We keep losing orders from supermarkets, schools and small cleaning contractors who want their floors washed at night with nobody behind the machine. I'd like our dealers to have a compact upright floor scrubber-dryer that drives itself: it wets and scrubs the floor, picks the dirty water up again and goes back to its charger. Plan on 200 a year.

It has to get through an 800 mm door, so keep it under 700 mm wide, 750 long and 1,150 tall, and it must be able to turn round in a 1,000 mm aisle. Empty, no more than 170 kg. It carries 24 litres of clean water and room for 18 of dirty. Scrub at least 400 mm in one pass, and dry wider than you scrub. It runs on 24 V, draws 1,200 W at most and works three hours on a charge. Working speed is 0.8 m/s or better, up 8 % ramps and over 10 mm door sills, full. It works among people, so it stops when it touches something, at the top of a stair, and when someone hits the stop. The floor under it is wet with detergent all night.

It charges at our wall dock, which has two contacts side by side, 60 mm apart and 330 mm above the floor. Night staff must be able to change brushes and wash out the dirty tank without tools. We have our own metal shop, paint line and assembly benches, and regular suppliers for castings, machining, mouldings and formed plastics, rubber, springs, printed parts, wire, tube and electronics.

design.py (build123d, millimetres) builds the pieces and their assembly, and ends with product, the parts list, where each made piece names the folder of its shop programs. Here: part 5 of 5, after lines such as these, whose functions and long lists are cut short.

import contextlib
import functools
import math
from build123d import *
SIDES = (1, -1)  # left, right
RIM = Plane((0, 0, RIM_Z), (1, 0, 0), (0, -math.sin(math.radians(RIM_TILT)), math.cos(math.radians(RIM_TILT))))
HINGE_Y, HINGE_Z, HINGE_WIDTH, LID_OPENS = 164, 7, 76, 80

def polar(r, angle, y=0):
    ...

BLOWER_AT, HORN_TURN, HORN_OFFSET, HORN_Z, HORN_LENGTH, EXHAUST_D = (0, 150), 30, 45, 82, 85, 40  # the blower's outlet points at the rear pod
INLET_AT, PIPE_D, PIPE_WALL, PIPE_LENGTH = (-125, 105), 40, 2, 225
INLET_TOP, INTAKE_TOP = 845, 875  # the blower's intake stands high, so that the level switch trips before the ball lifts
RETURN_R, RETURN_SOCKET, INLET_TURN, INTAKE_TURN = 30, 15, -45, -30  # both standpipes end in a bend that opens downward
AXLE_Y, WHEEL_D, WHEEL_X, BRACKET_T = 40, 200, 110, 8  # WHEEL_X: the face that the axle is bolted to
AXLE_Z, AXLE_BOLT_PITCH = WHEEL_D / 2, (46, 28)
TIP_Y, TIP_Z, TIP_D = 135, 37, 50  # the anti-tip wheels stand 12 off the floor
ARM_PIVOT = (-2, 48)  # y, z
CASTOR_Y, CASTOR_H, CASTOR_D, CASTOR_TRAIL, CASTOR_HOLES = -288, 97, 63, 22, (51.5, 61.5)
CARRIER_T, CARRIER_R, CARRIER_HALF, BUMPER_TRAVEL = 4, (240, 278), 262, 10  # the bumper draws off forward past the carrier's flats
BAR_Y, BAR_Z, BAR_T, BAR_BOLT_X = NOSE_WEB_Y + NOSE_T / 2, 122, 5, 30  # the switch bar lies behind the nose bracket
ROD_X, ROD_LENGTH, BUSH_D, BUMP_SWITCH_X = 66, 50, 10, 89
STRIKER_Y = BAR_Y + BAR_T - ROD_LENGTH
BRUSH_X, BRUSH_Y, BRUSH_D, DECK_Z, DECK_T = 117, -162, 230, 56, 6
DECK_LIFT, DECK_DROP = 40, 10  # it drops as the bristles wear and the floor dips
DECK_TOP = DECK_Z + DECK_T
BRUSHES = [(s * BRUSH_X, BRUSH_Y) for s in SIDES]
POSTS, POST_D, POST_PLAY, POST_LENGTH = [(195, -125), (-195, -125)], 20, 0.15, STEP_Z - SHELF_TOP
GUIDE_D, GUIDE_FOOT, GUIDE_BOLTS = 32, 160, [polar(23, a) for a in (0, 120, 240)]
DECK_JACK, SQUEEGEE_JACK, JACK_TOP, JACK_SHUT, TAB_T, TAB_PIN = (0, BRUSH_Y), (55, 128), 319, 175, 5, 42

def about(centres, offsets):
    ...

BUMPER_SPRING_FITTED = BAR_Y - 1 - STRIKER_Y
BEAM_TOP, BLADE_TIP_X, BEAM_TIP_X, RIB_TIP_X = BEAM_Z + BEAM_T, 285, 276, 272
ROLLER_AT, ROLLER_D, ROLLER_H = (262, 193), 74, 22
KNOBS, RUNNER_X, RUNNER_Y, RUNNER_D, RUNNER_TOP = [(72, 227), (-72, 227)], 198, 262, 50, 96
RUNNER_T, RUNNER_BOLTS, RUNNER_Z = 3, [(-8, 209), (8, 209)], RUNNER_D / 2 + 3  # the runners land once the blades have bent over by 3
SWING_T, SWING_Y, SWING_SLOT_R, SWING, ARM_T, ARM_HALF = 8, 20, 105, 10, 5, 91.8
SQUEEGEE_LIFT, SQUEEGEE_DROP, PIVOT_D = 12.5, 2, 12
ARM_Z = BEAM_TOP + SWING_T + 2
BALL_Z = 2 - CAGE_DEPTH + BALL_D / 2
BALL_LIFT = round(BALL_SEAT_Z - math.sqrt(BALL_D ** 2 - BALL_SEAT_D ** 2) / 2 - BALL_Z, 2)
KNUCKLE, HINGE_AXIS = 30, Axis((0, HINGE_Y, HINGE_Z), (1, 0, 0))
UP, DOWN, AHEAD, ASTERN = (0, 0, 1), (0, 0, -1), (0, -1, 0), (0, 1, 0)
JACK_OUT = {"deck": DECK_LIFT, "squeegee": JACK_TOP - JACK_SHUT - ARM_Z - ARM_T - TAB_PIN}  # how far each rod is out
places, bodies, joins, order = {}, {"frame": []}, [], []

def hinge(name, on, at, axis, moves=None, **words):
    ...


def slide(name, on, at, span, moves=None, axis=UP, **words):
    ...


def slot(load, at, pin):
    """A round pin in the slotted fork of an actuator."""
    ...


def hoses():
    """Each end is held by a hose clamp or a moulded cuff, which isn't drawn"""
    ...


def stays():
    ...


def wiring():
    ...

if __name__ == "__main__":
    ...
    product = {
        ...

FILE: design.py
        "joints": [
            hinge("left wheel", "frame", (WHEEL_X, AXLE_Y, AXLE_Z), (1, 0, 0)),
            hinge("right wheel", "frame", (-WHEEL_X, AXLE_Y, AXLE_Z), (1, 0, 0)),
            *[hinge(hand + " anti-tip wheel", "frame", (s * WHEEL_X, TIP_Y, TIP_Z), (1, 0, 0)) for s, hand in zip(SIDES, ("left", "right"))],
            hinge("castor swivel", "frame", (0, CASTOR_Y, CASTOR_H), UP, "castor fork"),
            hinge("castor wheel", "castor fork", (0, CASTOR_Y + CASTOR_TRAIL, CASTOR_D / 2), (1, 0, 0)),
            slide("deck lift", "frame", (*DECK_JACK, DECK_Z), [-DECK_DROP, DECK_LIFT], "deck"),
            hinge("deck actuator", "frame", (*DECK_JACK, JACK_TOP), (0, 1, 0), range=[-1, 1]),
            slide("deck rod", "deck actuator", (*DECK_JACK, JACK_TOP), [-DECK_DROP, JACK_OUT["deck"]]),
            slot("deck", (*DECK_JACK, DECK_TOP + TAB_PIN), (0, 1, 0)),
            hinge("left brush", "deck", (*BRUSHES[0], DECK_Z), DOWN),
            hinge("right brush", "deck", (*BRUSHES[1], DECK_Z), UP),
            hinge("squeegee lift", "frame", (0, *ARM_PIVOT), (1, 0, 0), "squeegee arm", range=[-SQUEEGEE_DROP, SQUEEGEE_LIFT]),
            hinge("squeegee actuator", "frame", (*SQUEEGEE_JACK, JACK_TOP), (1, 0, 0), range=[-6.5, 1]),
            slide("squeegee rod", "squeegee actuator", (*SQUEEGEE_JACK, JACK_TOP), [-4, JACK_OUT["squeegee"]]),
            slot("squeegee", (*SQUEEGEE_JACK, ARM_Z + ARM_T + TAB_PIN), (1, 0, 0)),
            hinge("squeegee swing", "squeegee arm", (0, SWING_Y, ARM_Z), UP, "squeegee", range=[-SWING, SWING], holds_by="load"),  # its drag keeps it trailing; the wheels leave room for no more swing
            *[hinge(hand + " runner", "squeegee", (s * RUNNER_X, RUNNER_Y, RUNNER_Z), (1, 0, 0)) for s, hand in zip(SIDES, ("left", "right"))],
            *[hinge(hand + " roller", "squeegee", (s * ROLLER_AT[0], ROLLER_AT[1], BEAM_TOP), UP) for s, hand in zip(SIDES, ("left", "right"))],
            hinge("lid", "frame", RIM.from_local_coords(HINGE_AXIS.position), (-1, 0, 0), range=[0, LID_OPENS], holds_by=["Hinge base-1", "Hinge leaf-1"]),
            slide("bumper", "frame", (0, BAR_Y, BAR_Z), [0, BUMPER_TRAVEL], axis=ASTERN),
            *[slide(hand + " plunger", "frame", (s * BUMP_SWITCH_X, STRIKER_Y, BAR_Z), [0, BUMPER_TRAVEL], axis=ASTERN) for s, hand in zip(SIDES, ("left", "right"))],
            slide("float", "frame", (*about([BLOWER_AT], [polar(2 * RETURN_R, INTAKE_TURN)])[0], INTAKE_TOP + BALL_Z), [0, BALL_LIFT], holds_by="load"),
        ],
        "loops": [
            {"between": ["deck", "deck pin"], "at": [*DECK_JACK, DECK_TOP + TAB_PIN], "axis": [0, 1, 0]},
            {"between": ["squeegee arm", "squeegee pin"], "at": [*SQUEEGEE_JACK, ARM_Z + ARM_T + TAB_PIN], "axis": [1, 0, 0]},
        ],
        "followers": [
            *[{"joint": load + " slot.slide", "between": [f"Shoulder screw 8x20-{2 * k - 1}", f"Actuator rod-{k}"], "toward": -1} for k, load in ((1, "deck"), (2, "squeegee"))],  # until the floor takes the load
            *[{"joint": hand + " plunger", "between": [f"Switch plunger-{k}", "Bumper carrier-1"], "toward": -1} for k, hand in ((1, "left"), (2, "right"))],
        ],
        "stops": [
            {"joint": "deck lift", "at": -DECK_DROP, "between": ["Large washer-3", "Guide-1"]},
            {"joint": "deck lift", "at": DECK_LIFT, "between": ["Actuator rod-1", "Actuator case-1"]},
            *[{"joint": "squeegee swing", "at": s * SWING, "between": ["Swing plate-1", "Shoulder screw 10x10-4"]} for s in SIDES],
            {"joint": "lid", "at": 0, "between": ["Buffer-1", "Front shell-1"]},
            {"joint": "lid", "at": LID_OPENS, "between": ["Hinge leaf-1", "Hinge base-1"]},
            {"joint": "bumper", "at": 0, "between": ["Shoulder screw 8x50-1", "Switch bar-1"]},
            {"joint": "bumper", "at": BUMPER_TRAVEL, "between": ["Bumper carrier-1", "Shoulder screw 10x10-1"]},
            *[{"joint": "float", "at": at, "between": ["Float ball-1", "Strainer-1"]} for at in (0, BALL_LIFT)],
        ],
        "springs": [*[{"copy": f"Deck spring-{k}", "from": ["deck", [*at, DECK_TOP]], "to": ["frame", [*at, GUIDE_FOOT]]} for k, at in enumerate(POSTS, 1)],
                    *[{"copy": f"Bumper spring-{k}", "from": ["bumper", [s * ROD_X, STRIKER_Y, BAR_Z]], "to": ["frame", [s * ROD_X, STRIKER_Y + BUMPER_SPRING_FITTED, BAR_Z]]} for k, s in enumerate(SIDES, 1)]],
        "rolls": {"along": list(AHEAD), "wheels": [["left wheel", "Tyre-1"], ["right wheel", "Tyre-2"], ["castor wheel", "Castor wheel-1"]]},
        "drives": [
            *[{"joint": hand + " wheel", "by": [f"Wheel stator-{k}", f"Wheel rotor-{k}"], "rated": 15, "peak": 35, "speed": 570, "brake": True} for k, hand in ((1, "left"), (2, "right"))],
            *[{"joint": hand + " brush", "by": [f"Brush gearmotor-{k}", f"Brush shaft-{k}"], "rated": 5.3, "peak": 10, "speed": 1620} for k, hand in ((1, "left"), (2, "right"))],
            *[{"joint": load + " rod", "by": [f"Actuator case-{k}", f"Actuator rod-{k}"], "rated": 750, "peak": 900, "speed": 10, "brake": True} for k, load in ((1, "deck"), (2, "squeegee"))],  # their screws lock themselves
        ],
        "tools": [{"on": "Clean tank-1", "at": [0, -140, 680], "payload_kg": 24}, {"on": "Recovery tank-1", "at": [0, 50, 700], "payload_kg": 18}],  # water
        # Rails. 24 V from the battery, in 10 mm2 through the 63 A breaker to the contactor's input, and from there:
        #   24 V switched by the contactor: traction drive (2 x 13 A, 30 A peak, 6 mm2) and cleaning drive (40 A, 10 mm2)
        #   24 V through the 10 A fuse beside the contactor: distribution board. Only the key and the brake release are live on it while the key is off.
        #   24 V switched by the key's relay on the board: converter, safety unit and light bands, each on its own fuse
        #   12 V 10 A and 5 V 3 A from the converter: computer, lidar, touchscreen, cameras, sonars and cliff sensors
        # Draw. At the usual setting 20 A, and so 3 hours: blower 8, brushes 5 (200 rpm), wheels 2.6, brakes 1.8, electronics 1.8, water 0.5.
        #   At the full setting (blower 21, brushes 14) it is 42 A and 1.4 hours; 1,200 W is the peak.
        # Traction drive: each wheel's motor, Hall sensors and encoder, in one cable through the axle's gland. It speeds up at 0.4 m/s2 at most, which keeps the castor down.
        # Brakes: each has its own cable from the board. Diodes there pass either the traction drive's brake output or the lid's release button,
        #   which frees the wheels for pushing while it is held, also with the key off or the stop pressed. The computer parks with a tenth of the charge left.
        # Cleaning drive: brush motors (2 x 7 A), blower (21 A, 2.5 mm2), both actuators (2 A, with their potentiometers), pumps and valve.
        # Computer: drives and safety unit by CAN, lidar by Ethernet, cameras and touchscreen by USB, sonars, cliff sensors, level switches, speaker, lamps and the bands' transistor.
        # Safety unit: the stop button and both bumper switches, each on two monitored channels. It takes the torque off both drives, which closes the brakes,
        #   and drops the contactor, whose mirror contact it reads. Only the lid's reset button starts them again; the computer stays on.
        # The returns run from the battery to each drive, and from the traction drive to the board. Other leads run as a red and black pair, or both in one sheath.
        # Dock electrodes and charger socket go to the battery's charging input (30 A, 6 mm2), which stays dead until a charger answers.
        "cables": [*hoses(), *stays(), *wiring()],
        "order": order,
        "show": [
            {"move": {"deck rod": DECK_LIFT, "squeegee rod": JACK_OUT["squeegee"]}, "seconds": 1},
            {"move": {"deck rod": 0, "squeegee rod": 0}, "seconds": 1},
            {"move": {"roll": 600, "left brush": 1440, "right brush": 1440}, "seconds": 2.5, "steady": True},
            {"move": {"lid": LID_OPENS}, "seconds": 1},
            {"move": {"lid": 0}, "seconds": 1},
        ],
        "spec": {"grams": 150000, "volts": 24, "watts": 1200, "run_hours": 3,
                 "flows": [{"of": "air", "bar": 0.2, "in": [*INLET_AT, INLET_TOP - PIPE_LENGTH + 5], "out": [*BLOWER_AT, INTAKE_TOP - PIPE_LENGTH + 25], "bore": 25}]},
    }
